**Hand-over after the visit to the funeral directors' group**

They want a plain six-sided wooden coffin for burial, about 150 a year. Families ask for real wood, and the directors are tired of lids that need a screwdriver in front of mourners.

**Who goes in it.** One adult, up to 400 lb (181 kg) with bedding. It must hold half as much again without breaking. Inside, they want at least 1,800 mm of length, 540 mm across at the shoulders and 375 mm of depth. Bedding is supplied separately.

**Viewing.** The head end opens over at least 500 mm while the rest stays covered. One person opens and closes it without tools, using no more than 50 N. The lid must not lift while the coffin is carried or tilted. People do sit on coffins, so allow 1,000 N on the lid.

**Carrying.** Six bearers, three a side, each with a full grip and at least 30 mm of room behind it for a gloved hand. Empty mass is 55 kg at most.

**What it meets.** The burial vault is 762 mm wide and 2,184 mm long inside. They want 20 mm free on every side when lowering. The hearse has rollers along its centre line, the narrowest 200 mm wide. One person must be able to draw the coffin out by either end.

**Storage.** Stock may stand for a year, some of it in a heated showroom and some in a damp store. Nothing may split, and the lid must still work.

**Money.** Works cost should stay under $1,300, labour included.

**The maker.** A small joinery with a lathe, presses, panel saw, planer, CNC router, drilling jigs and a finishing room. It can buy from timber and board merchants, ironmongers, metalworkers, upholsterers, a foundry and plastics suppliers.

The designer's answer:

**1. Loads first**

I estimate 48 kg empty, so the bearers lift (181 + 48) × 9.81 = about 2,250 N. An even share is 374 N. The head end is heavier, so I design each handle for 490 N, which grows to about 680 N at the overload. The floor takes 1,776 N, or 2,664 N at the overload. I put the lid's 1,000 N on its centre strips. Across the grain I allow 1.1% of movement over a year.

**2. An outline between shoulders and vault**

The walls are 28 mm thick and 660 mm apart over their outsides at the shoulder. That leaves 603 mm inside. They taper at 13° over 610 mm to the head and at 6° over 1,436 mm to the foot. The lid's rims bring the width to 711 mm.

**3. Handles that go away for the vault**

A 30 mm bar with 38 mm of hand room stands 68 mm off the wall. Fixed there, the bars measure 760 mm over all, which leaves 1 mm a side in the vault. To keep 20 mm free, the walls would have to come in by 38 mm in all. The shoulders would still pass at 565 mm, but the width would be lost at every height and along the whole length. Swinging metal handles solve this too, but six bought sets eat into the $1,300. I choose wooden bars that pull out 38 mm and push back against the wall.

**4. Arms that neither rack nor pull out**

- Each bar sits on two ash arms, 70 × 14 mm and 280 mm apart. If one arm takes the whole load, it sees 490 N × 53 mm / 1,950 mm³ = 13 MPa, or about 19 MPa at the overload, which is modest for ash.
- The mortises are 75 mm wide. With one end of the bar leading by the full stroke, an arm needs about 73 mm, so it does not wedge.
- Beech pegs in the arms' edges meet the floors of slots in the wall. That is the outer stop.
- Felt under each arm holds the handle in or out, with an estimated 15 N.
- Pushed in, the arms lie in closed covers, so bedding cannot block them. The covers stand 44 mm into the coffin and 65 mm above the floor.

**5. A bottom rail that resists rolling**

A lifted handle twists its rail by 490 N × 67 mm = 33 Nm. Three dowels at each end of the rail spread over 75 mm. On a short rail, half the twist gives 16.4 Nm / 0.075 m = 220 N at the outer dowels. A long rail has two handles, so each end takes 33 Nm and its outer dowels 440 N, or about 610 N at the overload. All this is before the floor and covers help.

**6. A lid that uses the taper**

A hinged head section needs hinges and a catch, and the long section would still need its own fastenings. Thumbscrews are slow. A sliding lid on parallel walls would have to travel its whole length. Here the taper frees it early. Grooved rims close over runners on the walls by 6 mm, and they are clear after 8 mm / sin 6° = 77 mm at the foot and 36 mm at the head. The section then lifts off. It parts at the shoulder, where a tongue and groove keeps both sections level.

**7. A lock and play for the seasons**

One push-in pin per section stops the sliding. Its slit beech end springs out under a step in the end wall. The slit leaves 6 mm of the pin's width to bear, so a 200 N tug on a locked section puts an average of 200 / (6 × 25.5) = 1.3 MPa on the hole. The pin passes through a 12 mm slot in the lid, so lid and wall may move apart lengthwise. The end walls swell about 1 mm a side, and the rim grooves have about 1.5 mm of play.

**8. Someone sits on the lid**

The long centre strip would span 1,258 mm unaided. Two battens cut its longest free span to 438 mm: 1,000 × 438 / 4 / 7,050 mm³ = 16 MPa. A batten sees about 19 MPa. The head section's shoulder rail, 82 mm wide, sees the most: 1,000 × 603 / 4 / 6,570 mm³ = 23 MPa, if the tongue passes none of the load to the long section. The battens' ends run in notches in the top rails.

**9. Frames and panels**

Solid 28 mm walls would add about 0.72 m² × 16 mm × 500 kg/m³ = 6 kg and use most of the mass margin. I frame the walls in pine round 12 mm panels. For the price, cedar goes only into the panels and pin heads. A wall panel 217 mm high moves 2.4 mm. It is pinned along one edge and has 3 mm of room at the other.

**10. A floor that ties the walls**

Solid boards would swell 603 × 0.011 = 6.6 mm and push the walls apart. Pine-faced plywood, 15 mm thick, can be glued all round. Its side edges are screwed up into rebates with 26 screws, on average 102 N each at the overload without the glue. Even with 2,664 N gathered on 600 mm of length, bending is about 9 MPa. Two skids span 185 mm over their outsides, so a 200 mm roller carries both.

**Making, at 150 a year**

No mould pays at this number. Everything but the plywood floor comes from planed stock.

- Frame pieces: sawn, grooves routed, dowel holes bored in jigs. This asks for straight bevels and round-ended stopped grooves.
- Slanted lid boards: bored parallel to the centre line, so that the frame closes in one direction.
- Rims, runners, cleats, skids, battens: sawn strip with one section along the length.
- Panels and floor: outlines sawn or routed. The floor's inner corners are rounded for the cutter.
- Bars, grips, arms, covers: sawn and routed; all but the covers are also bored.
- Pin shanks and plugs: turned; the shanks' flats and slit are routed.
- Pin heads: routed from 13 mm cedar.
- Outside faces: oiled. The arms get hard wax oil. The inside stays bare.

Bought: 104 dowels 10 × 40, 12 dowels 10 × 60, 36 pegs 6 × 35, 12 felt strips, 30 wood screws, 24 brads and 24 panel pins.

**Assembly**

1. Close each wall frame round its oiled panels. Glue on the runners.
2. Join short and long walls at the shoulder. Close both sides onto the end frames.
3. Turn the shell over with its glue wet. Glue and screw in the floor, then add cleats and skids.
4. Push the arms out from inside, fit and peg the bars, and glue on the covers.
5. Screw on the end grips and plug the screws.
6. Build the lid sections, fitting their rims to the finished shell.
7. Lay on and slide home the long section and pin it, then the short one.

**Check against the brief**

- Inside length and shoulder width: met, 1,990 and 603 mm. Low down, the arm covers leave only about 415 mm beside the upper arms. The directors have to be asked whether their bedding fits between the covers and carries the largest body clear of them.
- Depth 375 mm: met. It is 403 mm generally, 391 mm under the lid stop and 378 mm under the battens. A lid that can be sat on needs its battens, and under them walls 410 mm high would leave only 358 mm, so the walls are 430 mm high.
- Head opening 500 mm: met, 574 mm.
- Vault, 20 mm free: met with the handles in, 25 mm a side and 34 mm at each end. With them out only 1 mm a side is left, so they must be pushed in.
- Hand room 30 mm: met, 38 mm.
- Six bearers, three a side, with a full grip: met, six handles with 280 − 70 = 210 mm between the arms.
- Mass 55 kg: met by estimate, 48 kg, which leaves 7 kg for the lid's plywood.
- Rollers: met, 185 mm over the skids.
- Drawing out by either end: to be tested. Without the glue, a 400 N pull on the lip tips the grip and puts about 440 N on each of its screws. The finger relief is small and meant only for shifting.
- Floor and handles at 181 kg and at the overload, 1,000 N on the lid's centre strips: worked by hand, to be tested.
- 1,000 N on the lid's panels: missed. The 8 mm panels are not worked out for a sitter, who could break through them. They need plywood let into the underside of the lid frame, which has (22 − 8) / 2 = 7 mm of room for it below them; hung lower, it would strike the foot wall before the long section is free. Whether 7 mm takes the 1,000 N, and what holds it against a load that pushes it down out of the frame, has to be worked out and tested, and it makes the lid heavier to lift.
- Lid force 50 N: to be tested, estimated at 35 N to slide the long section. Lifting off the head section takes about as much, the long one about 80 N. The plywood adds to each of these, and the head section has only 15 N, or 1.5 kg, to spare for it. The long section is over 50 N already. Whether the limit covers it, or only the head end, is a question for the directors; if it does, that section must become lighter or come off in two parts.
- Lid held down: to be tested in a dry store. As built, the runners are covered by 6 mm, or 4.5 mm on one side when the lid is pushed across. End walls that shrink can take about 2 mm more.
- No tools: met. The pin should draw at about 20 N, but softer prongs could drop that to 5 N, so it needs a test.
- A year's storage: room is provided in panels, rims and pin slots; to be tested. The lid covers its seams but does not seal.
- Works cost $1,300: not costed. Material prices and hours have to be added up before release. Pine frames, cedar only in panels and pin heads, and wooden handles serve it.

The model below still has the lid panels without plywood. They hold up its release, because someone may sit on them.

design.py (build123d, millimetres) builds the pieces and their assembly, and ends with product, the parts list, where each made piece names the folder of its shop programs. Its other words: bodies: what moves as one, the first standing still; joins: how the copies of a body hold; joints: a tree, each at 0 in the pose drawn; stops: copies that meet at the end of a range; followers: pushed along until they touch; order: each copy with the way it comes from, and how far; show: about six seconds of the product at work; limbs: a latch, tab or flap that bends as part of its piece; carries: the load of its use; yearly: how many are made in a year; spec: the ratings, loads, sizes and flows of such a product.

FILE: design.py
"""Six-sided coffin: pine frames round cedar panels, a two-part sliding lid and six pull-out handles."""
from collections import defaultdict, namedtuple
from math import atan2, cos, degrees, radians, sin, tan
from types import SimpleNamespace

from build123d import *


# The two halves, measured from the shoulder line (y = 0). rail: width of the lid's shoulder rail;
# wide, narrow: from the centre line to the outer corners of the lid's openings.
Half = namedtuple("Half", "end kind length angle turn panels screws rail wide narrow")
HEAD = Half("Head", "Short", length=610, angle=13, turn=0, panels=1, screws=4, rail=82, wide=223, narrow=124)
FOOT = Half("Foot", "Long", length=1436, angle=6, turn=180, panels=2, screws=9, rail=102, wide=232, narrow=113)
WIDTH = 660  # over the walls; with its handles in or out it enters a standard 762 (30 in) burial vault
MITRE = (HEAD.angle + FOOT.angle) / 2

# Walls: the four upright corners are eased; their other arrises are drawn sharp
WALL, WALL_H, CORNER_EASE = 28, 430, 1.5
STILE_W, END_RAIL_L = 85, 206
SILL, LINTEL = 140, 335  # heights between which the panels show
PANEL_T, PANEL_PLAY = 12, 0.4
GROOVE, BITE = 14, 11  # depth of a groove, and how far a panel enters it
PIN_IN = 5  # two pins, this far in from the frame's edge, hold one long edge of a panel; the other can swell

# Dowelled joints
DOWEL_D, DOWEL_L, DOWEL_LEAD, BORE = 10, 40, 1.5, 21
CORNER_SHIFT = 3  # corner dowels sit less deep in the face of a stile than in the edge of the other
RAIL_DOWELS = (25, 65)  # from the outer edge of a wall rail
HIGH_DOWEL, LONG_DOWEL_L = 100, 60  # a third dowel, through the stile's groove, keeps a bottom rail from rolling under its handle
MID_DOWELS = (-16, 16)  # from the middle of a muntin or centre strip
LID_DOWELS = (28, 58)  # from the inner edge of a slanted lid board
JOINT_DOWELS = (-171, -57, 57, 171)  # wall to wall, from the middle of a side stile

# Floor: one sheet, glued all round. Its four ears lie in rebates of the side rails, screwed up into them, and tie the walls.
# The cleats, whose ends show, cover the screws; two skids, flush with cleats and end walls, run on a hearse's rollers.
CLEAT_T = 12
FLOOR_T, REBATE, EAR_IN, EAR_R, SCREW_END = 15, 22, 7, 6.5, 120
SKID_W, SKID_PITCH = 45, 140

# Bought fasteners
Screw = namedtuple("Screw", "d length head clear pilot")
FLOOR_SCREW, GRIP_SCREW = Screw(4, 45, 8, 4.5, 2.6), Screw(4, 40, 8, 4.5, 2.6)
BRAD, PANEL_PIN = (1.6, 30, 2.4), (1, 15, 1.5)  # wire, length, head

# Handles: a bar on two flat arms. Pulled out, the arms end flush with the wall's inner face; pushed in, they lie in covers.
BAR_L, BAR_T, BAR_H, BAR_CHAMFER, HANDLE_Z = 430, 30, 44, 6, 76
STROKE, ARM_PITCH, ARM_W, ARM_T, TENON_L = 38, 280, 70, 14, 24
ARM_PLAY, RACK_PLAY = 0.5, 5  # in height; in width, so that either end of a bar can lead by the whole stroke and no arm wedges
PEG_D, PEG_L, STOP_OUT, STOP_SEAT, STOP_SLOT = 6, 35, 10, 14, 8  # a peg in each edge of an arm stops it, in a slot in the wall
FELT_W, FELT_T, FELT_L, FELT_SEAT = 10, 3, 64, 2  # felt under each arm, squeezed a sixth, holds a handle in or out with about 15 N
COVER_L, COVER_T, COVER_H, COVER_CHAMFER = 114, 44, 65, 4  # it stands beside the mattress, and braces the rail on the floor
SCOOP_L, SCOOP_H, SCOOP_T = 120, 30, 10  # lets the fingertips in behind a stowed bar
PLAY, GLUE_LINE, BREAK = 1, 0.1, 1  # room between loose pieces; between glued ones; a broken edge

# End grips
GRIP_L, GRIP_T, GRIP_H, GRIP_TOP, GRIP_MITRE, GRIP_CHAMFER = 201, 35, 54, 95, 22.5, 6
FINGER_T, FINGER_H = 19, 24  # relief behind the lip of a grip
PLUG_D, PLUG_L, PLUG_PITCH = 10, 16, 120

# Lid: two sections that part at the shoulder. Each is laid on short of its place and pushed home, so that the taper
# draws its grooved rims over the runners; a pin locks it.
LID_T, LID_PANEL_T, LID_END_W, STRIP_W, OVERHANG = 22, 8, 76, 89, 3
SPLIT = 0.1  # from each section to the shoulder line: a hairline
TONGUE_L, TONGUE_T, TONGUE_OUT = 638, 8, 8  # on the foot section; it closes the joint and keeps both sections level
RIM_T, RIM_H, END_RIM_T, RIM_CHAMFER = 22, 57, 8, 5
RUNNER_W, RUNNER_T, RUNNER_Z, RUNNER_SEAT, LEAD, RIM_GROOVE = 14, 8, 408, 5, 1.5, 7.5  # the groove leaves the end frames room to swell
SEAT_W = RUNNER_T + 0.3  # the groove in which a runner is glued
BATTEN_W, BATTEN_T, BATTEN_PITCH, BATTEN_CHAMFER, BATTEN_BITE = 70, 25, 420, 6, 6  # two bear the long section from wall to wall
NOTCH_L, NOTCH_T, NOTCH_H, NOTCH_R = 152, 15, BATTEN_T + 0.3, 6  # their ends slide in notches inside the top rails
LID_STOP, LID_CLEAR = 12, 2  # a square strip under the short section ends its travel; there the rims clear the runners by this much
BRAD_PITCH, BRAD_Z, CORNER_BRAD_Z, BRAD_PAIR, BRAD_PILOT = 105, 439, 421, 5, 1.3
KNOB_W, KNOB_BASE, KNOB_TIP, KNOB_T, KNOB_R, KNOB_CORNER = 52, 12, 40, 13, 7, 2

# Lid pin: its end is slit, and a swelling on the two prongs springs out under a step in the wall's hole; about 20 N draw it
PIN_HOLE, PIN_PLAY, PIN_BITE, PIN_RELIEF, PIN_TENON, PIN_LIFT = 10, 0.5, 26, 12, 8, 40
PIN_SLOT = 12  # in the lid, lengthwise, under the pin's head: the pins still go in when the walls' stiles have shrunk
BARB_D, BARB_FLATS, BARB_RAMP, BARB_LAND, TIP_D, TIP_L = 10.6, 7, 2, 2, 6, 7
SLIT_W, SLIT_L = 3.5, 34
PRONG_BEND = 1.3  # degrees

HEIGHT = WALL_H + LID_T
SIDE_MID = (CLEAT_T + WALL_H) / 2
RIM_Z = HEIGHT - RIM_H / 2
FLOOR_TOP = CLEAT_T + FLOOR_T
GROOVE_STOP = WALL_H - LINTEL - BITE  # from each end of a stile
HIGH_DOWEL_OUT = GROOVE + DOWEL_L / 2  # how far it stands out of its rail
MORTISE = (ARM_W + RACK_PLAY, ARM_T + ARM_PLAY)
STOP_ROOM = ARM_W + 2 * STOP_OUT + RACK_PLAY + 3 * PLAY
STOP_Y = WALL + STROKE - STOP_SEAT + PEG_D / 2  # from the back of the bar
POCKET = (STOP_ROOM, ARM_T + 3 * PLAY)  # in a cover
TONGUE_GROOVE = (TONGUE_L + 4 * PLAY, TONGUE_T + PLAY)
PIN_Y = LID_END_W - WALL / 2  # from the grooved edge of a lid rail
BARB_Z = PIN_TENON + LID_T + PIN_BITE - PIN_PLAY  # from the top of the shank to where it starts to swell
PIN_L = BARB_Z + BARB_RAMP + BARB_LAND + TIP_L
PIN_PROFILE = ((PIN_TENON - GLUE_LINE - 2 * BREAK, 0), (PIN_TENON - GLUE_LINE, BREAK), (PIN_TENON - GLUE_LINE, PIN_TENON),
               (PIN_HOLE - PIN_PLAY, PIN_TENON), (PIN_HOLE - PIN_PLAY, BARB_Z),
               (BARB_D, BARB_Z + BARB_RAMP), (BARB_D, PIN_L - TIP_L), (TIP_D, PIN_L))  # diameter, depth
SIDES = (1, -1)
X, Y, Z = Vector(1, 0, 0), Vector(0, 1, 0), Vector(0, 0, 1)


def slope(angle):
    return tan(radians(angle))


def slant(size, angle):
    return size / cos(radians(angle))


def heading(angle):
    return Vector(cos(radians(angle)), sin(radians(angle)))


def outer(half, run):
    """From the centre line to the outside of the wall, at a distance from the shoulder."""
    return WIDTH / 2 - run * slope(half.angle)


def inner(half, run):
    return outer(half, run) - slant(WALL, half.angle)


def wall_length(half):
    return slant(half.length, half.angle)


def rail_length(half):
    return wall_length(half) - 2 * STILE_W


def opening(length, panels):
    return (length + STILE_W) / panels - STILE_W


def row(count, pitch):
    return [(i - (count - 1) / 2) * pitch for i in range(count)]


def bays(length, panels):
    return row(panels, opening(length, panels) + STILE_W)


def side_place(half, side):
    """The middle of a side wall, with x along it and y inward."""
    return Rot(Z=half.turn) * Pos(side * outer(half, half.length / 2), -half.length / 2) * Rot(Z=side * (90 - half.angle)) * Pos(Y=WALL / 2)


def floor_screws(half):
    return [(x, (WALL - REBATE) / 2, 0) for x in row(half.screws, (wall_length(half) - 2 * SCREW_END) / (half.screws - 1))]


def handle_bays(half):
    return bays(rail_length(half), half.panels)


def arm_places(half):
    return [bay + x for bay in handle_bays(half) for x in row(2, ARM_PITCH)]


def lid_travel(half):
    """So far out, a section's rims are clear of the runners, and it lifts off."""
    return round((RUNNER_W - RUNNER_SEAT - OVERHANG + LID_CLEAR) / sin(radians(half.angle)))


def batten_run(n):
    """From the shoulder to batten n, which meets the end of its notch as the section ends its travel."""
    stop = Vector(row(2, BATTEN_PITCH)[n] + NOTCH_L / 2, WALL).rotate(Axis.Z, FOOT.angle).X
    return FOOT.length / 2 + stop - lid_travel(FOOT) - BATTEN_W / 2


def lid_span(half):
    return half.length - half.rail - LID_END_W


def lid_lean(half):
    return degrees(atan2(half.wide - half.narrow, lid_span(half)))


def lid_slots(corner):
    """Middles and length of the two panel grooves in a lid rail."""
    return [(x, 0) for x in row(2, corner + STRIP_W / 2)], corner - STRIP_W / 2 + 2 * GROOVE


def end_rim_length(half):
    return 2 * (outer(half, half.length) + OVERHANG + slant(RIM_T, half.angle))


def brads(half):
    """Six pairs on an end rim's face: four go into the lid rail and one into each side rim."""
    pairs = [(x, BRAD_Z) for x in row(4, BRAD_PITCH)] + [(x, CORNER_BRAD_Z) for x in row(2, end_rim_length(half) - RIM_T)]
    return [(x, -END_RIM_T, z - RIM_Z - drop) for x, z in pairs for drop in (0, BRAD_PAIR)]


def drill(points, into, d=DOWEL_D, depth=BORE):
    with Locations(*[Plane(Vector(p), z_dir=-into) for p in points]):
        Hole(d / 2, depth)


# ---------------------------------------------------------------- wall pieces

def stile(width, height, bevel, joint, into, depth, eased=False):
    """Grooved edge at x = 0, outside toward -y. Turned end for end it serves the other side."""
    with BuildPart() as piece:
        with BuildSketch() as section:
            Polygon((0, -WALL / 2), (width, -WALL / 2), (width + WALL * slope(bevel), WALL / 2), (0, WALL / 2), align=None)
            if eased:
                chamfer(section.vertices().sort_by_distance((width, -WALL / 2))[0], CORNER_EASE)
        extrude(amount=height / 2, both=True)
        with BuildSketch(Plane.YZ):
            SlotCenterToCenter(height - 2 * GROOVE_STOP, PANEL_T + PANEL_PLAY, rotation=90)
        extrude(amount=GROOVE, mode=Mode.SUBTRACT)
        drill([(0, 0, s * (height / 2 - z)) for s in SIDES for z in RAIL_DOWELS], X)
        drill([(GROOVE, 0, s * (height / 2 - HIGH_DOWEL)) for s in SIDES], X)
        drill([Vector(joint) + Z * z for z in JOINT_DOWELS], into, depth=depth)
    return piece.part


def make_end_stile(half, side):
    width = inner(half, half.length) - END_RAIL_L / 2
    joint = (width + WALL / 2 * slope(half.angle), 0, side * CLEAT_T / 2)
    return stile(width, WALL_H, half.angle, joint, -X, BORE + CORNER_SHIFT)


def make_corner_stile(half):
    joint = (STILE_W + WALL * slope(half.angle) - slant(WALL / 2, half.angle), WALL / 2, 0)
    return stile(STILE_W, WALL_H - CLEAT_T, half.angle, joint, -heading(90 - half.angle), BORE - CORNER_SHIFT, eased=True)


def make_shoulder_stile():
    joint = (STILE_W - WALL / 2 * slope(MITRE), 0, 0)
    return stile(STILE_W, WALL_H - CLEAT_T, -MITRE, joint, -heading(MITRE), BORE)


def rail(length, height, up, panels=1):
    """Grooved edge at z = 0; the rail stands above it (up = 1) or hangs below it (up = -1)."""
    with BuildPart() as piece:
        with BuildSketch():
            Rectangle(length, WALL)
        extrude(amount=up * height)
        with BuildSketch(), Locations([(x, 0) for x in bays(length, panels)]):
            SlotCenterToCenter(opening(length, panels) + 2 * BITE, PANEL_T + PANEL_PLAY)
        extrude(amount=up * GROOVE, mode=Mode.SUBTRACT)
        for s in SIDES:
            drill([(s * length / 2, 0, up * (height - z)) for z in RAIL_DOWELS], X * -s)
            if up < 0:
                drill([(s * length / 2, 0, HIGH_DOWEL - height)], X * -s, depth=LONG_DOWEL_L - HIGH_DOWEL_OUT + PLAY)
        if panels > 1:
            drill([(x, 0, 0) for x in MID_DOWELS], Z * up)
    return piece.part


def make_end_top_rail():
    with BuildPart() as piece:
        add(rail(END_RAIL_L, WALL_H - LINTEL, 1))
        drill([(0, 0, WALL_H - LINTEL)], -Z, PIN_HOLE, PIN_BITE)
        drill([(0, 0, 0)], Z, PIN_RELIEF, WALL_H - LINTEL - PIN_BITE)
    return piece.part


def make_end_bottom_rail():
    with BuildPart() as piece:
        add(rail(END_RAIL_L, SILL, -1))
        drill([(x, -WALL / 2, HANDLE_Z - SILL) for x in row(2, PLUG_PITCH)], Y, GRIP_SCREW.pilot, GRIP_SCREW.length + PLUG_L - GRIP_T + 1)
    return piece.part


def make_top_rail(half):
    with BuildPart() as piece:
        add(rail(rail_length(half), WALL_H - LINTEL, 1, half.panels))
        with Locations((0, -WALL / 2, RUNNER_Z - LINTEL)):
            Box(rail_length(half), 2 * RUNNER_SEAT, SEAT_W, mode=Mode.SUBTRACT)
        if half is FOOT:
            with BuildSketch(Plane.XZ.offset(-WALL / 2)), Locations([(x, WALL_H - LINTEL) for x in row(2, BATTEN_PITCH)]):
                RectangleRounded(NOTCH_L, 2 * NOTCH_H, NOTCH_R)
            extrude(amount=NOTCH_T, mode=Mode.SUBTRACT)
    return piece.part


def make_bottom_rail(half):
    length, arms = rail_length(half), [(x, HANDLE_Z - SILL) for x in arm_places(half)]
    with BuildPart() as piece:
        add(rail(length, SILL - CLEAT_T, -1, half.panels))
        with BuildSketch(Plane.XZ), Locations(arms):
            SlotOverall(*MORTISE)
        extrude(amount=WALL / 2, both=True, mode=Mode.SUBTRACT)
        with BuildSketch(Plane.XZ.offset(-WALL / 2)), Locations(arms):
            SlotOverall(STOP_ROOM, STOP_SLOT)
        extrude(amount=STOP_SEAT, mode=Mode.SUBTRACT)
        with BuildSketch(Plane.XZ.offset(WALL / 2)), Locations([(x, HANDLE_Z - BAR_H / 2 - SILL) for x in handle_bays(half)]):
            SlotOverall(SCOOP_L, SCOOP_H)
        extrude(amount=-SCOOP_T, mode=Mode.SUBTRACT)
        with Locations((0, WALL / 2, CLEAT_T - SILL)):
            Box(length, 2 * REBATE, 2 * FLOOR_T, mode=Mode.SUBTRACT)
        drill([Vector(p) + Z * (FLOOR_TOP - SILL) for p in floor_screws(half)], Z, FLOOR_SCREW.pilot, FLOOR_SCREW.length - FLOOR_T + 1)
    return piece.part


def strip(width, length, thick, panel):
    """A board along y with a groove in each edge and two dowel holes in each end."""
    with BuildPart() as piece:
        Box(width, length, thick)
        with GridLocations(width, 0, 2, 1):
            Box(2 * GROOVE, length, panel + PANEL_PLAY, mode=Mode.SUBTRACT)
        for s in SIDES:
            drill([(x, s * length / 2, 0) for x in MID_DOWELS], Y * -s)
    return piece.part


def make_muntin():  # parts each long wall into two panels
    return strip(STILE_W, LINTEL - SILL, WALL, PANEL_T)


def make_wall_panel(length, panels=1):
    with BuildPart() as piece:  # unglued in its grooves; edge-joined boards drawn as one
        Box(opening(length, panels) + 2 * BITE, PANEL_T, LINTEL - SILL + 2 * BITE)
    return piece.part


def make_runner(half):
    with BuildPart() as piece:
        with BuildSketch(Plane.YZ) as section:
            Rectangle(RUNNER_W, RUNNER_T, align=(Align.MAX, Align.CENTER))
            chamfer(section.vertices().group_by(Axis.X)[0], LEAD)
        extrude(amount=rail_length(half) / 2, both=True)
    return piece.part


# ---------------------------------------------------------------- floor

def make_floor():
    """Pine-faced plywood; its underside is at z = 0"""
    edge = [(outer(HEAD, HEAD.length), -HEAD.length), (WIDTH / 2, 0), (outer(FOOT, FOOT.length), FOOT.length)]
    walls = [(half, side_place(half, s)) for half in (HEAD, FOOT) for s in SIDES]
    with BuildPart() as piece:
        with BuildSketch() as plan:
            Polygon([(s * x, y) for s in SIDES for x, y in edge[::s]], align=None)
            corners = offset(amount=-WALL - GLUE_LINE).vertices()
            for half, at in walls:
                with Locations(at * Pos(Y=WALL / 2)):
                    Rectangle(rail_length(half) - 2 * EAR_IN, 2 * REBATE - PLAY)
            fillet([v for v in plan.vertices() if min(map(v.distance_to, corners)) > EAR_R], EAR_R)
        extrude(amount=FLOOR_T)
        with Locations([at * Pos(p) * Rot(X=180) for half, at in walls for p in floor_screws(half)]):
            CounterSinkHole(FLOOR_SCREW.clear / 2, FLOOR_SCREW.head / 2, FLOOR_T, 90)
    return piece.part


def make_cleat(half):
    """Mitred at the shoulder (+x); turned over it serves the other side."""
    end = wall_length(half) / 2
    with BuildPart() as piece:
        with BuildSketch():
            Polygon((-end, -WALL / 2), (end, -WALL / 2), (end - WALL * slope(MITRE), WALL / 2), (-end - WALL * slope(half.angle), WALL / 2), align=None)
        extrude(amount=CLEAT_T / 2, both=True)
    return piece.part


def make_skid():
    with BuildPart() as piece:
        Box(SKID_W, HEAD.length + FOOT.length - 2 * (WALL + GLUE_LINE), CLEAT_T)
    return piece.part


# ---------------------------------------------------------------- handles and grips

def make_handle_bar():
    with BuildPart() as piece:
        with BuildSketch(Plane.YZ) as section:
            Rectangle(BAR_T, BAR_H, align=(Align.MAX, Align.CENTER))
            chamfer(section.vertices(), BAR_CHAMFER)
        extrude(amount=BAR_L / 2, both=True)
        with BuildSketch(Plane.XZ), GridLocations(ARM_PITCH, 0, 2, 1):
            SlotOverall(ARM_W + GLUE_LINE, ARM_T + GLUE_LINE)
        extrude(amount=TENON_L, mode=Mode.SUBTRACT)
        drill([(x, -TENON_L / 2, -BAR_H / 2) for x in row(2, ARM_PITCH)], Z, PEG_D, PEG_L + 1)
    return piece.part


def make_handle_arm():
    """Cut from round-edged strip, and finished with hard wax oil. The back of the bar lies at y = 0."""
    with BuildPart() as piece:
        with BuildSketch(Plane.XZ.offset(TENON_L)):
            SlotOverall(ARM_W, ARM_T)
            with Locations((0, -ARM_T / 2)):
                Rectangle(FELT_W + ARM_PLAY, 2 * FELT_SEAT, mode=Mode.SUBTRACT)
        extrude(amount=-TENON_L - WALL - STROKE)
        drill([(0, -TENON_L / 2, ARM_T / 2)], -Z, PEG_D, ARM_T)
        for s in SIDES:
            drill([(s * ARM_W / 2, STOP_Y, 0)], X * -s, PEG_D, PEG_L - STOP_OUT)
    return piece.part


def make_arm_cover():
    """It stands on the floor (z = 0) with its pocket against the rail (y = 0)."""
    with BuildPart() as piece:
        Box(COVER_L, COVER_T, COVER_H, align=(Align.CENTER, Align.MIN, Align.MIN))
        chamfer(piece.edges().group_by(Axis.Y)[-1].sort_by(Axis.Z)[1:], COVER_CHAMFER)
        with BuildSketch(Plane.XZ), Locations((0, HANDLE_Z - FLOOR_TOP)):
            SlotOverall(*POCKET)
        extrude(amount=-STROKE - PLAY, mode=Mode.SUBTRACT)
    return piece.part


def make_grip():
    """Its back is at y = 0 and its top at z = 0."""
    with BuildPart() as piece:
        with BuildSketch(Plane.YZ) as section:
            Rectangle(GRIP_T, GRIP_H, align=Align.MAX)
            with Locations((0, FINGER_H - GRIP_H)):
                Rectangle(FINGER_T, FINGER_H, align=Align.MAX, mode=Mode.SUBTRACT)
            chamfer([v for v in section.vertices() if v.X < 1 - GRIP_T or v.Y < 1 - GRIP_H], GRIP_CHAMFER)
        extrude(amount=GRIP_L / 2, both=True)
        for s in SIDES:
            split(bisect_by=Plane((s * GRIP_L / 2, 0, 0), z_dir=heading(-s * GRIP_MITRE) * -s))
        with Locations(*[Plane((x, -GRIP_T, HANDLE_Z - GRIP_TOP), z_dir=-Y) for x in row(2, PLUG_PITCH)]):
            CounterBoreHole(GRIP_SCREW.clear / 2, PLUG_D / 2, PLUG_L, GRIP_T)
            with Locations((0, 0, -PLUG_L)):
                CounterSinkHole(GRIP_SCREW.clear / 2, GRIP_SCREW.head / 2, GRIP_T, 90)
    return piece.part


def make_plug():
    with BuildPart() as piece:
        Cylinder((PLUG_D - GLUE_LINE) / 2, PLUG_L, align=(Align.CENTER, Align.CENTER, Align.MAX))
        chamfer(piece.edges().sort_by(Axis.Z)[-1], BREAK)
    return piece.part


# ---------------------------------------------------------------- lid

def lid_rail(half, edge, back, corner):
    """Grooved edge at y = 0. edge, back: distances from the shoulder; corner: where the openings end."""
    near, far, width = outer(half, edge) + OVERHANG, outer(half, back) + OVERHANG, abs(back - edge)
    centres, length = lid_slots(corner)
    with BuildPart() as piece:
        with BuildSketch():
            Polygon((-near, 0), (near, 0), (far, width), (-far, width), align=None)
        extrude(amount=LID_T / 2, both=True)
        with BuildSketch(Plane.XZ), Locations(centres):
            SlotCenterToCenter(length, LID_PANEL_T + PANEL_PLAY)
        extrude(amount=-GROOVE, mode=Mode.SUBTRACT)
        drill([(x, 0, 0) for x in MID_DOWELS] + [(s * (corner + x), 0, 0) for s in SIDES for x in LID_DOWELS], Y)
    return piece.part

def make_shoulder_rail(half):
    """The foot section's rail has the tongue, the head section's the groove."""
    with BuildPart() as piece:
        add(lid_rail(half, half.rail, SPLIT, half.wide))
        back = Plane.XZ.offset(SPLIT - half.rail)
        if half is FOOT:
            with BuildSketch(back):
                SlotOverall(TONGUE_L, TONGUE_T)
            extrude(amount=-TONGUE_OUT)
            chamfer(piece.edges().group_by(Axis.Y)[-1], LEAD)
        else:
            with BuildSketch(back):
                SlotOverall(*TONGUE_GROOVE)
            extrude(amount=TONGUE_OUT + PLAY, mode=Mode.SUBTRACT)
    return piece.part

def make_lid_rail(half):
    with BuildPart() as piece:
        add(lid_rail(half, half.length - LID_END_W, half.length, half.narrow))
        with BuildSketch(), Locations((0, PIN_Y)):
            SlotOverall(PIN_SLOT, PIN_HOLE, rotation=90)
        extrude(amount=LID_T / 2, both=True, mode=Mode.SUBTRACT)
    return piece.part


def make_lid_board(half):
    """The slanted frame board. Its grooved edge runs from the shoulder rail toward -y."""
    length, across = slant(lid_span(half), lid_lean(half)), heading(lid_lean(half))
    wide = outer(half, half.rail) + OVERHANG - half.wide
    narrow = outer(half, half.length - LID_END_W) + OVERHANG - half.narrow
    with BuildPart() as piece:
        with BuildSketch():
            Polygon((0, 0), (0, -length), across * narrow - Y * length, across * wide, align=None)
        extrude(amount=LID_T / 2, both=True)
        with Locations((0, -length / 2)):
            Box(2 * GROOVE, length + GROOVE, LID_PANEL_T + PANEL_PLAY, mode=Mode.SUBTRACT)
        drill([across * x for x in LID_DOWELS], across.cross(Z))
        drill([across * x - Y * length for x in LID_DOWELS], Z.cross(across))
    return piece.part


def make_centre_strip(half):
    return strip(STRIP_W, lid_span(half), LID_T, LID_PANEL_T)


def make_lid_panel(half):
    """Its origin is the corner between centre strip and shoulder rail."""
    span = lid_span(half)
    flare = BITE * (half.wide - half.narrow) / span
    with BuildPart() as piece:
        with BuildSketch():
            Polygon((-BITE, BITE), (-BITE, -span - BITE), (half.narrow - STRIP_W / 2 + BITE - flare, -span - BITE),
                    (half.wide - STRIP_W / 2 + BITE + flare, BITE), align=None)
        extrude(amount=LID_PANEL_T / 2, both=True)
    return piece.part


def make_batten(n):
    """Its top is at z = 0; its ends follow the walls, and it narrows toward -y."""
    reach = inner(FOOT, batten_run(n) - BATTEN_W / 2) + slant(BATTEN_BITE, FOOT.angle)
    with BuildPart() as piece:
        with BuildSketch():
            Trapezoid(2 * reach, BATTEN_W, 90 - FOOT.angle, rotation=180)
        extrude(amount=-BATTEN_T)
        chamfer(piece.edges().group_by(Axis.Z)[0].filter_by(Axis.X), BATTEN_CHAMFER)
    return piece.part


def make_lid_stop():
    """It fits between the side walls where they meet the head wall; its front is at y = 0 and its top at z = 0."""
    with BuildPart() as piece:
        with BuildSketch():
            Trapezoid(2 * inner(HEAD, HEAD.length - WALL - LID_STOP) - 2 * PLAY, LID_STOP, 90 - HEAD.angle, rotation=180, align=(Align.CENTER, Align.MAX))
        extrude(amount=-LID_STOP)
    return piece.part


def make_rim(half, side):
    """It runs along x from the shoulder; the grooved face is at y = 0."""
    length, skew = slant(half.length - SPLIT, half.angle), RIM_T * slope(half.angle)
    with BuildPart() as piece:
        with BuildSketch():
            Polygon((0, 0), (length, 0), (length - skew, side * RIM_T), (-skew, side * RIM_T), align=None)
        extrude(amount=RIM_H / 2, both=True)
        chamfer(piece.edges().filter_by(Axis.X).group_by(Axis((0, 0, 0), Y * side))[-1], RIM_CHAMFER)
        with Locations((length / 2, 0, RUNNER_Z - RIM_Z)):
            Box(length + RIM_T, 2 * RIM_GROOVE, RUNNER_T + 2 * PLAY, mode=Mode.SUBTRACT)
    return piece.part


def make_end_rim(half):
    """Its back is at y = 0, and its ends run on in line with the side rims."""
    with BuildPart() as piece:
        with BuildSketch():
            Trapezoid(end_rim_length(half), END_RIM_T, 90 - half.angle, rotation=180, align=(Align.CENTER, Align.MIN))
        extrude(amount=RIM_H / 2, both=True)
        chamfer([e for e in piece.edges().filter_by(Plane.XY) if e.center().Y < -1], RIM_CHAMFER)
        drill(brads(half), Y, BRAD_PILOT, END_RIM_T)
    return piece.part


def make_pin_head():
    with BuildPart() as piece:
        with BuildSketch() as plan:
            Polygon((-KNOB_W / 2, -KNOB_BASE), (KNOB_W / 2, -KNOB_BASE), (0, KNOB_TIP), align=None)
            fillet(plan.vertices().group_by(Axis.Y)[-1], KNOB_R)
            fillet(plan.vertices().group_by(Axis.Y)[0], KNOB_CORNER)
        extrude(amount=KNOB_T)
        fillet(piece.edges().group_by(Axis.Z)[-1], BREAK)
        drill([(0, 0, 0)], Z, PIN_TENON, PIN_TENON + 0.5)
    return piece.part


def make_pin_shank():
    with BuildPart() as piece:
        with BuildSketch(Plane.XZ):
            Polygon((0, -PIN_L), *[(d / 2, -z) for d, z in PIN_PROFILE[::-1]], (0, 0), align=None)
        revolve()
        with Locations([(0, s * (BARB_FLATS + BARB_D) / 2, -BARB_Z) for s in SIDES]):  # the prongs bear on their crowns, not their edges
            Box(2 * BARB_D, BARB_D, PIN_L, align=(Align.CENTER, Align.CENTER, Align.MAX), mode=Mode.SUBTRACT)
        with BuildSketch(Plane.XZ), Locations((0, -PIN_L)):
            SlotOverall(2 * SLIT_L, SLIT_W, rotation=90)
        extrude(amount=BARB_D, both=True, mode=Mode.SUBTRACT)
    return piece.part


# ---------------------------------------------------------------- bought parts

def make_dowel(d, length, lead):  # drawn without its glue flutes
    with BuildPart() as piece:
        Cylinder(d / 2, length)
        chamfer(piece.edges().filter_by(GeomType.CIRCLE), lead)
    return piece.part


def make_felt():  # drawn at its free thickness
    with BuildPart() as piece:
        Box(FELT_W, FELT_L, FELT_T)
    return piece.part


def make_fastener(d, length, head):  # head and point are plain cones
    """A countersunk wood screw or a lost-head nail, flush at z = 0."""
    with BuildPart() as piece:
        with BuildSketch(Plane.XZ):
            Polygon((0, 0), (0, -length), (d / 20, -length), (d / 2, 1.2 * d - length), (d / 2, -d / 2), (head / 2, 0), align=None)
        revolve()
    return piece.part


# ---------------------------------------------------------------- places, joins and order of assembly

PLACES, JOINS, BODIES, JOINTS, STOPS, LIMBS, FOLLOWERS = defaultdict(list), [], {"shell": []}, [], [], [], []


def put(steps, name, place, way=Z, glued=(), travel=DOWEL_L):
    """Places the next copy of a piece, as a step of assembly, and returns the copy's name."""
    PLACES[name].append(place)
    copy = f"{name}-{len(PLACES[name])}"
    steps.append({"put": [copy], "from": tuple(way), "travel": travel})
    glue(copy, glued)
    return copy


def glue(copy, others):
    JOINS.extend([copy, other, "glue"] for other in others)


def put_group(steps, name, group, way, travel=2 * DOWEL_L):
    steps.extend([{"group": name, "steps": group}, {"put": ["@" + name], "from": tuple(way), "travel": travel}])


def turned(at, way):
    return Vector((Rot(at.orientation) * Pos(way)).position)


def drive(steps, name, at, points, way, glued=(), travel=DOWEL_L):
    """Puts round pieces in along their own axes; points and way are given in the frame at."""
    return [put(steps, name, at * Plane(Vector(p), z_dir=way).location, turned(at, way), glued, travel) for p in points]


def flip(side):
    return Rot(Y=90 - 90 * side)


def hand(half, side):
    return "right" if (side > 0) == (half is HEAD) else "left"


def members(steps):
    return [copy for step in steps for copy in step.get("put") or members(step["steps"]) if copy[0] != "@"]


def slide(name, on, steps, at, way, travel, **more):
    """Makes the copies of these steps one body on a slide."""
    BODIES[name] = members(steps)
    JOINTS.append({"name": name, "type": "slide", "on": on, "moves": name, "at": tuple(at.position), "axis": tuple(way), "range": [0, travel], **more})


def frame(kind, at, length, panels, base, stiles):
    """Closes a wall frame round its panels. at: the middle of the wall, x along it and y inward."""
    steps, middle = [], (SILL + LINTEL) / 2
    low = put(steps, f"{kind} bottom rail", at * Pos(Z=SILL))
    dowels = []
    if panels > 1:
        dowels = drive(steps, "Dowel", at, [(x, 0, SILL) for x in MID_DOWELS], Z, [low])
        muntin = put(steps, "Muntin", at * Pos(Z=middle) * Rot(X=90), Z, dowels + [low])
        dowels = drive(steps, "Dowel", at, [(x, 0, LINTEL) for x in MID_DOWELS], Z, [muntin]) + [muntin]
    for x in bays(length, panels):
        put(steps, f"{kind} wall panel", at * Pos(x, 0, middle))
    top = put(steps, f"{kind} top rail", at * Pos(Z=LINTEL), Z, dowels)
    ends = {}  # the wide bottom rail is glued on its three dowels only, so that it can swell
    for s, name in stiles.items():
        dowels = drive(steps, "Dowel", at, [(s * length / 2, 0, base + z) for z in RAIL_DOWELS], X * s, [low])
        dowels += drive(steps, "Long dowel", at, [(s * (length / 2 + HIGH_DOWEL_OUT - LONG_DOWEL_L / 2), 0, base + HIGH_DOWEL)], X * s, [low])
        dowels += drive(steps, "Dowel", at, [(s * length / 2, 0, WALL_H - z) for z in RAIL_DOWELS], X * s, [top])
        ends[s] = put(steps, name, at * Pos(s * length / 2, 0, (base + WALL_H) / 2) * flip(s), turned(at, X * s), dowels + [top])
    pins = [bay + x for bay in bays(length, panels) for x in row(2, opening(length, panels) / 2)]
    drive(steps, "Panel pin", at, [(x, WALL / 2, SILL - PIN_IN) for x in pins], Y)
    return SimpleNamespace(steps=steps, at=at, low=low, top=top, ends=ends)


def end_wall(half):  # the foot end is built like the head end
    at = Rot(Z=half.turn) * Pos(Y=WALL / 2 - half.length)
    return frame("End", at, END_RAIL_L, 1, 0, {s: f"{half.end} end stile {hand(half, s)}" for s in SIDES})


def side_wall(half, s):
    at = side_place(half, s)
    wall = frame(half.kind, at, rail_length(half), half.panels, CLEAT_T, {s: "Shoulder stile", -s: f"{half.end} corner stile"})
    wall.half, wall.side, wall.shoulder, wall.corner = half, s, wall.ends[s], wall.ends[-s]
    put(wall.steps, f"{half.kind} runner", at * Pos(0, RUNNER_SEAT - WALL / 2, RUNNER_Z), turned(at, -Y), [wall.top])
    return wall


def shell(steps):
    """Joins the walls of each side at the shoulder, and closes the two sides onto the end frames."""
    ends, sides = {half: end_wall(half) for half in (HEAD, FOOT)}, {}
    for s in SIDES:
        short, long = sides[HEAD, s], sides[FOOT, s] = side_wall(HEAD, s), side_wall(FOOT, -s)
        way, x = heading(s * MITRE) * s, s * (wall_length(HEAD) - WALL * slope(MITRE)) / 2
        glue(long.shoulder, drive(short.steps, "Dowel", short.at, [(x, 0, SIDE_MID + z) for z in JOINT_DOWELS], way, [short.shoulder]) + [short.shoulder])
        put_group(short.steps, f"long wall {hand(HEAD, s)}", long.steps, turned(short.at, way))
    put_group(steps, "left side", sides[HEAD, -1].steps, Z)
    for half, end in ends.items():
        for s in (-1, 1):
            corner, end_stile = sides[half, s].corner, end.ends[s if half is HEAD else -s]
            x = s * (inner(half, half.length - WALL / 2) - CORNER_SHIFT)
            drive(steps, "Dowel", Pos(), [(x, end.at.position.Y, SIDE_MID + z) for z in JOINT_DOWELS], X, [corner, end_stile])
            glue(corner, [end_stile])
            if s < 0:
                put_group(steps, f"{half.end.lower()} wall", end.steps, X)
    put_group(steps, "right side", sides[HEAD, 1].steps, X)
    return ends, sides.values()


def floor(steps, ends, sides):
    """Laid into the upturned shell while the corners' glue is wet, it squares the walls."""
    sheet = put(steps, "Floor", Pos(Z=CLEAT_T), -Z, [copy for wall in (*ends, *sides) for copy in (wall.low, *wall.ends.values())])
    for wall in sides:
        drive(steps, "Floor screw", wall.at * Pos(Z=CLEAT_T), floor_screws(wall.half), -Z, travel=FLOOR_SCREW.length + CLEAT_T)
        put(steps, f"{wall.half.kind} cleat", wall.at * Pos(Z=CLEAT_T / 2) * flip(wall.side), -Z, [sheet, wall.low, wall.shoulder, wall.corner])
    for x in row(2, SKID_PITCH):
        put(steps, "Skid", Pos(x, (FOOT.length - HEAD.length) / 2, CLEAT_T / 2), -Z, [sheet])
    return sheet


def handle(steps, wall, bay, sheet):
    """Fitted with the shell on trestles: the arms from inside, the bar from outside, and then the covers."""
    own, arms, at, out = [], [], wall.at * Pos(bay, -WALL / 2, HANDLE_Z), turned(wall.at, -Y)
    for x in row(2, ARM_PITCH):
        group = []
        arm = put(group, "Handle arm", at * Pos(X=x))
        felt = put(group, "Felt", at * Pos(x, (WALL + STROKE) / 2, FELT_SEAT - (ARM_T + FELT_T) / 2), -Z, [arm])
        for s in SIDES:
            stop = drive(group, "Peg", at, [(x + s * (ARM_W / 2 + STOP_OUT - PEG_L / 2), STOP_Y, 0)], X * s, [arm])[0]
        put_group(own, arm.lower(), group, -out, WALL + 2 * TENON_L)
        arms.append(arm)
    bar, name = put(own, "Handle bar", at, out, arms), f"handle {len(PLACES['Handle bar'])}"
    for arm, x in zip(arms, row(2, ARM_PITCH)):
        drive(own, "Peg", at, [(x, -TENON_L / 2, (PEG_L - BAR_H) / 2)], -Z, [bar, arm])
    slide(name, "shell", own, at, out, STROKE, holds_by=[felt, wall.low])
    STOPS.extend([{"joint": name, "at": 0, "between": [bar, wall.low]}, {"joint": name, "at": STROKE, "between": [stop, wall.low]}])
    steps.extend(own)
    for x in row(2, ARM_PITCH):
        put(steps, "Arm cover", wall.at * Pos(bay + x, WALL / 2, FLOOR_TOP), -out, [wall.low, sheet], COVER_T)


def grip(steps, wall):
    at = wall.at * Pos(Y=-WALL / 2)
    copy = put(steps, "Grip", at * Pos(Z=GRIP_TOP), turned(at, -Y), [wall.low])
    drive(steps, "Grip screw", at, [(x, PLUG_L - GRIP_T, HANDLE_Z) for x in row(2, PLUG_PITCH)], -Y, travel=GRIP_SCREW.length + GRIP_T)
    for x in row(2, PLUG_PITCH):
        put(steps, "Plug", at * Pos(x, PLUG_L - GRIP_T, HANDLE_Z) * Rot(X=-90), turned(at, -Y), [copy])


def lid_pin(steps, name, on, wall, rail):
    own, at = [], wall.at * Pos(Z=HEIGHT + PIN_TENON)
    shank = put(own, "Pin shank", at)
    knob = put(own, "Pin head", wall.at * Pos(Z=HEIGHT), Z, [shank])
    put_group(steps, name, own, Z)
    slide(name, on, own, at, Z, PIN_L - PIN_TENON, comes_out=True, holds_by=[shank, wall.top])  # it can also turn
    STOPS.append({"joint": name, "at": 0, "between": [knob, rail]})
    root = SLIT_L - SLIT_W / 2 - PIN_L
    for k, s in enumerate(SIDES, 1):
        prong = f"{name} prong {k}"
        LIMBS.append({"name": prong, "of": shank, "box": [(min(0, s * BARB_D), -BARB_D, -PIN_L - PLAY), (max(0, s * BARB_D), BARB_D, root)],
                      "at": tuple((at * Pos(s * (SLIT_W + PIN_HOLE) / 4, 0, root)).position), "axis": tuple(turned(at, Y * s)), "range": [0, PRONG_BEND]})
        FOLLOWERS.append({"joint": prong, "between": [prong, wall.top, rail], "toward": -1})


def lid(steps, half, wall, sides):
    """Builds a lid section from its shoulder rail outward, with its rims fitted to the finished shell; lays it on, pushes it home and pins it."""
    own, at, span = [], Rot(Z=half.turn) * Pos(0, -half.rail, WALL_H + LID_T / 2), lid_span(half)
    out, dowels = turned(at, -Y), []
    shoulder = put(own, f"{half.end} shoulder rail", at)

    def board(name, place, near, far):
        copy = put(own, f"{half.kind} {name}", at * place, out, drive(own, "Dowel", at, [(x, 0, 0) for x in near], -Y, [shoulder]) + [shoulder])
        dowels.extend(drive(own, "Dowel", at, [(x, -span, 0) for x in far], -Y, [copy]) + [copy])
        return copy

    centre = board("centre strip", Pos(Y=-span / 2), MID_DOWELS, MID_DOWELS)
    rims, boards = Rot(Z=half.turn) * Pos(Z=RIM_Z), {}
    for s in SIDES:
        put(own, f"{half.kind} lid panel", at * Pos(X=s * STRIP_W / 2) * flip(s), out)
        near, far = ([s * (corner + x) for x in LID_DOWELS] for corner in (half.wide, half.narrow))
        boards[s] = board("lid board", Pos(X=s * half.wide) * flip(s) * Rot(Z=-lid_lean(half)), near, far)
    end = put(own, f"{half.end} lid rail", at * Pos(Y=-span) * Rot(Z=180), out, dowels)
    drive(own, "Panel pin", at, [(x, y - span / 2, -LID_T / 2) for x in row(2, STRIP_W - 2 * PIN_IN) for y in row(2, span / 2)], -Z)
    for s in SIDES:
        place = rims * Pos(s * (outer(half, SPLIT) + OVERHANG), -SPLIT) * Rot(Z=-90 - s * half.angle)
        put(own, f"{half.kind} rim {hand(half, s)}", place, turned(at, X * s), [boards[s], shoulder, end])
    rim = put(own, f"{half.end} end rim", rims * Pos(Y=-half.length), out, [end])
    drive(own, "Brad", rims * Pos(Y=-half.length), brads(half), -Y)

    name, pin, travel = f"{half.end.lower()} lid", f"{half.end.lower()} pin", lid_travel(half)
    if half is FOOT:
        for n, kind in enumerate(("Hip", "Knee")):
            batten = put(own, f"{kind} batten", Rot(Z=half.turn) * Pos(0, -batten_run(n), WALL_H), -Z, [centre, *boards.values()])
        drawn = [batten, next(side.top for side in sides if side.half is FOOT)]
    else:
        drawn = [put(own, "Lid stop", Pos(0, WALL + travel - half.length, WALL_H), -Z, [end]), wall.top]
    steps.extend([{"group": name, "steps": own}, {"put": ["@" + name], "path": [tuple(out * travel), (0, 0, RIM_H)]}])
    slide(name, "shell", own, wall.at * Pos(Z=HEIGHT), out, travel, lifts_off=True, after={pin: PIN_LIFT})
    STOPS.extend([{"joint": name, "at": 0, "between": [rim, wall.top]}, {"joint": name, "at": travel, "between": drawn}])
    lid_pin(steps, pin, name, wall, end)


def build():
    steps = []
    ends, sides = shell(steps)
    sheet = floor(steps, ends.values(), sides)
    for wall in sides:  # a handle under each side panel
        for bay in handle_bays(wall.half):
            handle(steps, wall, bay, sheet)
    for wall in ends.values():
        grip(steps, wall)
    for half in (FOOT, HEAD):
        lid(steps, half, ends[half], sides)
    return steps


def copies(name, piece):
    return [place * piece for place in PLACES[name]]


ORDER = build()

if __name__ == "__main__":
    assembly = Compound(children=[
        *copies("Head end stile right", make_end_stile(HEAD, 1)),  # Head end stile right
        *copies("Head end stile left", make_end_stile(HEAD, -1)),  # Head end stile left
        *copies("Foot end stile right", make_end_stile(FOOT, -1)),  # Foot end stile right
        *copies("Foot end stile left", make_end_stile(FOOT, 1)),  # Foot end stile left
        *copies("End top rail", make_end_top_rail()),  # End top rail
        *copies("End bottom rail", make_end_bottom_rail()),  # End bottom rail
        *copies("End wall panel", make_wall_panel(END_RAIL_L)),  # End wall panel
        *copies("Shoulder stile", make_shoulder_stile()),  # Shoulder stile
        *copies("Muntin", make_muntin()),  # Muntin
        *copies("Head corner stile", make_corner_stile(HEAD)),  # Head corner stile
        *copies("Short top rail", make_top_rail(HEAD)),  # Short top rail
        *copies("Short bottom rail", make_bottom_rail(HEAD)),  # Short bottom rail
        *copies("Short runner", make_runner(HEAD)),  # Short runner
        *copies("Short cleat", make_cleat(HEAD)),  # Short cleat
        *copies("Short wall panel", make_wall_panel(rail_length(HEAD), HEAD.panels)),  # Short wall panel
        *copies("Foot corner stile", make_corner_stile(FOOT)),  # Foot corner stile
        *copies("Long top rail", make_top_rail(FOOT)),  # Long top rail
        *copies("Long bottom rail", make_bottom_rail(FOOT)),  # Long bottom rail
        *copies("Long runner", make_runner(FOOT)),  # Long runner
        *copies("Long cleat", make_cleat(FOOT)),  # Long cleat
        *copies("Long wall panel", make_wall_panel(rail_length(FOOT), FOOT.panels)),  # Long wall panel
        *copies("Floor", make_floor()),  # Floor
        *copies("Skid", make_skid()),  # Skid
        *copies("Handle bar", make_handle_bar()),  # Handle bar
        *copies("Handle arm", make_handle_arm()),  # Handle arm
        *copies("Arm cover", make_arm_cover()),  # Arm cover
        *copies("Grip", make_grip()),  # Grip
        *copies("Plug", make_plug()),  # Plug
        *copies("Head shoulder rail", make_shoulder_rail(HEAD)),  # Head shoulder rail
        *copies("Head lid rail", make_lid_rail(HEAD)),  # Head lid rail
        *copies("Head end rim", make_end_rim(HEAD)),  # Head end rim
        *copies("Short lid board", make_lid_board(HEAD)),  # Short lid board
        *copies("Short centre strip", make_centre_strip(HEAD)),  # Short centre strip
        *copies("Short lid panel", make_lid_panel(HEAD)),  # Short lid panel
        *copies("Short rim right", make_rim(HEAD, 1)),  # Short rim right
        *copies("Short rim left", make_rim(HEAD, -1)),  # Short rim left
        *copies("Foot shoulder rail", make_shoulder_rail(FOOT)),  # Foot shoulder rail
        *copies("Foot lid rail", make_lid_rail(FOOT)),  # Foot lid rail
        *copies("Foot end rim", make_end_rim(FOOT)),  # Foot end rim
        *copies("Long lid board", make_lid_board(FOOT)),  # Long lid board
        *copies("Long centre strip", make_centre_strip(FOOT)),  # Long centre strip
        *copies("Long lid panel", make_lid_panel(FOOT)),  # Long lid panel
        *copies("Long rim right", make_rim(FOOT, -1)),  # Long rim right

        *copies("Long rim left", make_rim(FOOT, 1)),  # Long rim left
        *copies("Hip batten", make_batten(0)),  # Hip batten
        *copies("Knee batten", make_batten(1)),  # Knee batten
        *copies("Lid stop", make_lid_stop()),  # Lid stop
        *copies("Pin head", make_pin_head()),  # Pin head
        *copies("Pin shank", make_pin_shank()),  # Pin shank
        *copies("Dowel", make_dowel(DOWEL_D, DOWEL_L, DOWEL_LEAD)),  # Dowel
        *copies("Long dowel", make_dowel(DOWEL_D, LONG_DOWEL_L, DOWEL_LEAD)),  # Long dowel
        *copies("Felt", make_felt()),  # Felt
        *copies("Peg", make_dowel(PEG_D, PEG_L, BREAK)),  # Peg
        *copies("Floor screw", make_fastener(*FLOOR_SCREW[:3])),  # Floor screw

        *copies("Grip screw", make_fastener(*GRIP_SCREW[:3])),  # Grip screw
        *copies("Brad", make_fastener(*BRAD)),  # Brad
        *copies("Panel pin", make_fastener(*PANEL_PIN)),  # Panel pin
    ])

BOUGHT = {
    "Dowel": {"bought": "wood dowel 10 x 40, beech, fluted", "material": "beech", "finish": "beech", "grams": 2.1},
    "Long dowel": {"bought": "wood dowel 10 x 60, beech, fluted", "material": "beech", "finish": "beech", "grams": 3.2},
    "Peg": {"bought": "wood dowel 6 x 35, beech, fluted", "material": "beech", "finish": "beech", "grams": 0.7},
    "Felt": {"bought": "self-adhesive wool felt strip 10 x 3, 64 long", "material": "felt", "finish": "beige felt", "grams": 0.4},
    "Floor screw": {"bought": "WOOD 4x45"},
    "Grip screw": {"bought": "WOOD 4x40"},
    "Brad": {"bought": "nail 1.6 x 30, lost head 2.4, blackened steel", "material": "mild steel wire", "finish": "blackened steel", "grams": 0.47},
    "Panel pin": {"bought": "nail 1 x 15, lost head 1.5, steel", "material": "mild steel wire", "finish": "bright steel", "grams": 0.09},
}
CEDAR = {"material": "cedar", "finish": "mahogany-red cedar"}
WOODS = {name: CEDAR if "panel" in name else {"material": "pine", "finish": "pine"} for name in PLACES}
WOODS |= {"Pin head": CEDAR, "Pin shank": {"material": "beech", "finish": "beech"}, "Handle arm": {"material": "ash", "finish": "ash"},
          "Floor": {"material": "plywood", "finish": "pine"}}
HANDLES = [name for name in BODIES if name.startswith("handle")]

product = {
    "name": "Six-sided pine and cedar coffin",
    "yearly": 150,
    "pieces": {name: BOUGHT.get(name) or {"folder": name.lower().replace(" ", "_"), **WOODS[name]} for name in PLACES},
    "bodies": BODIES,
    "joins": JOINS,
    "joints": JOINTS,
    "stops": STOPS,
    "limbs": LIMBS,
    "followers": FOLLOWERS,
    "order": ORDER,
    "carries": [{"on": ["Floor-1"], "newtons": 1776}],  # 181 kg
    "spec": {"size": [711, HEAD.length + FOOT.length + 2 * GRIP_T, HEIGHT + KNOB_T],
             # the bearers at the head carry most, 490 N each of 2250 N in all, and both sides are alike; someone sits on the lid
             "loads": [*[{"on": f"Handle bar-{n + 1}", "newtons": 490, "way": [0, 0, 1]} for n in range(len(HANDLES) // 2)],
                       {"on": "Long centre strip-1", "newtons": 1000, "way": [0, 0, -1]}]},
    "show": [
        {"move": {"head pin": PIN_LIFT, "foot pin": PIN_LIFT}, "seconds": 0.7},
        {"move": {"head lid": lid_travel(HEAD), "foot lid": lid_travel(FOOT)}, "seconds": 1.4},
        {"move": {"head lid": 0, "foot lid": 0}, "seconds": 1.4},
        {"move": {"head pin": 0, "foot pin": 0}, "seconds": 0.7},
        {"move": dict.fromkeys(HANDLES, STROKE), "seconds": 1},
        {"move": dict.fromkeys(HANDLES, 0), "seconds": 1},
    ],
}
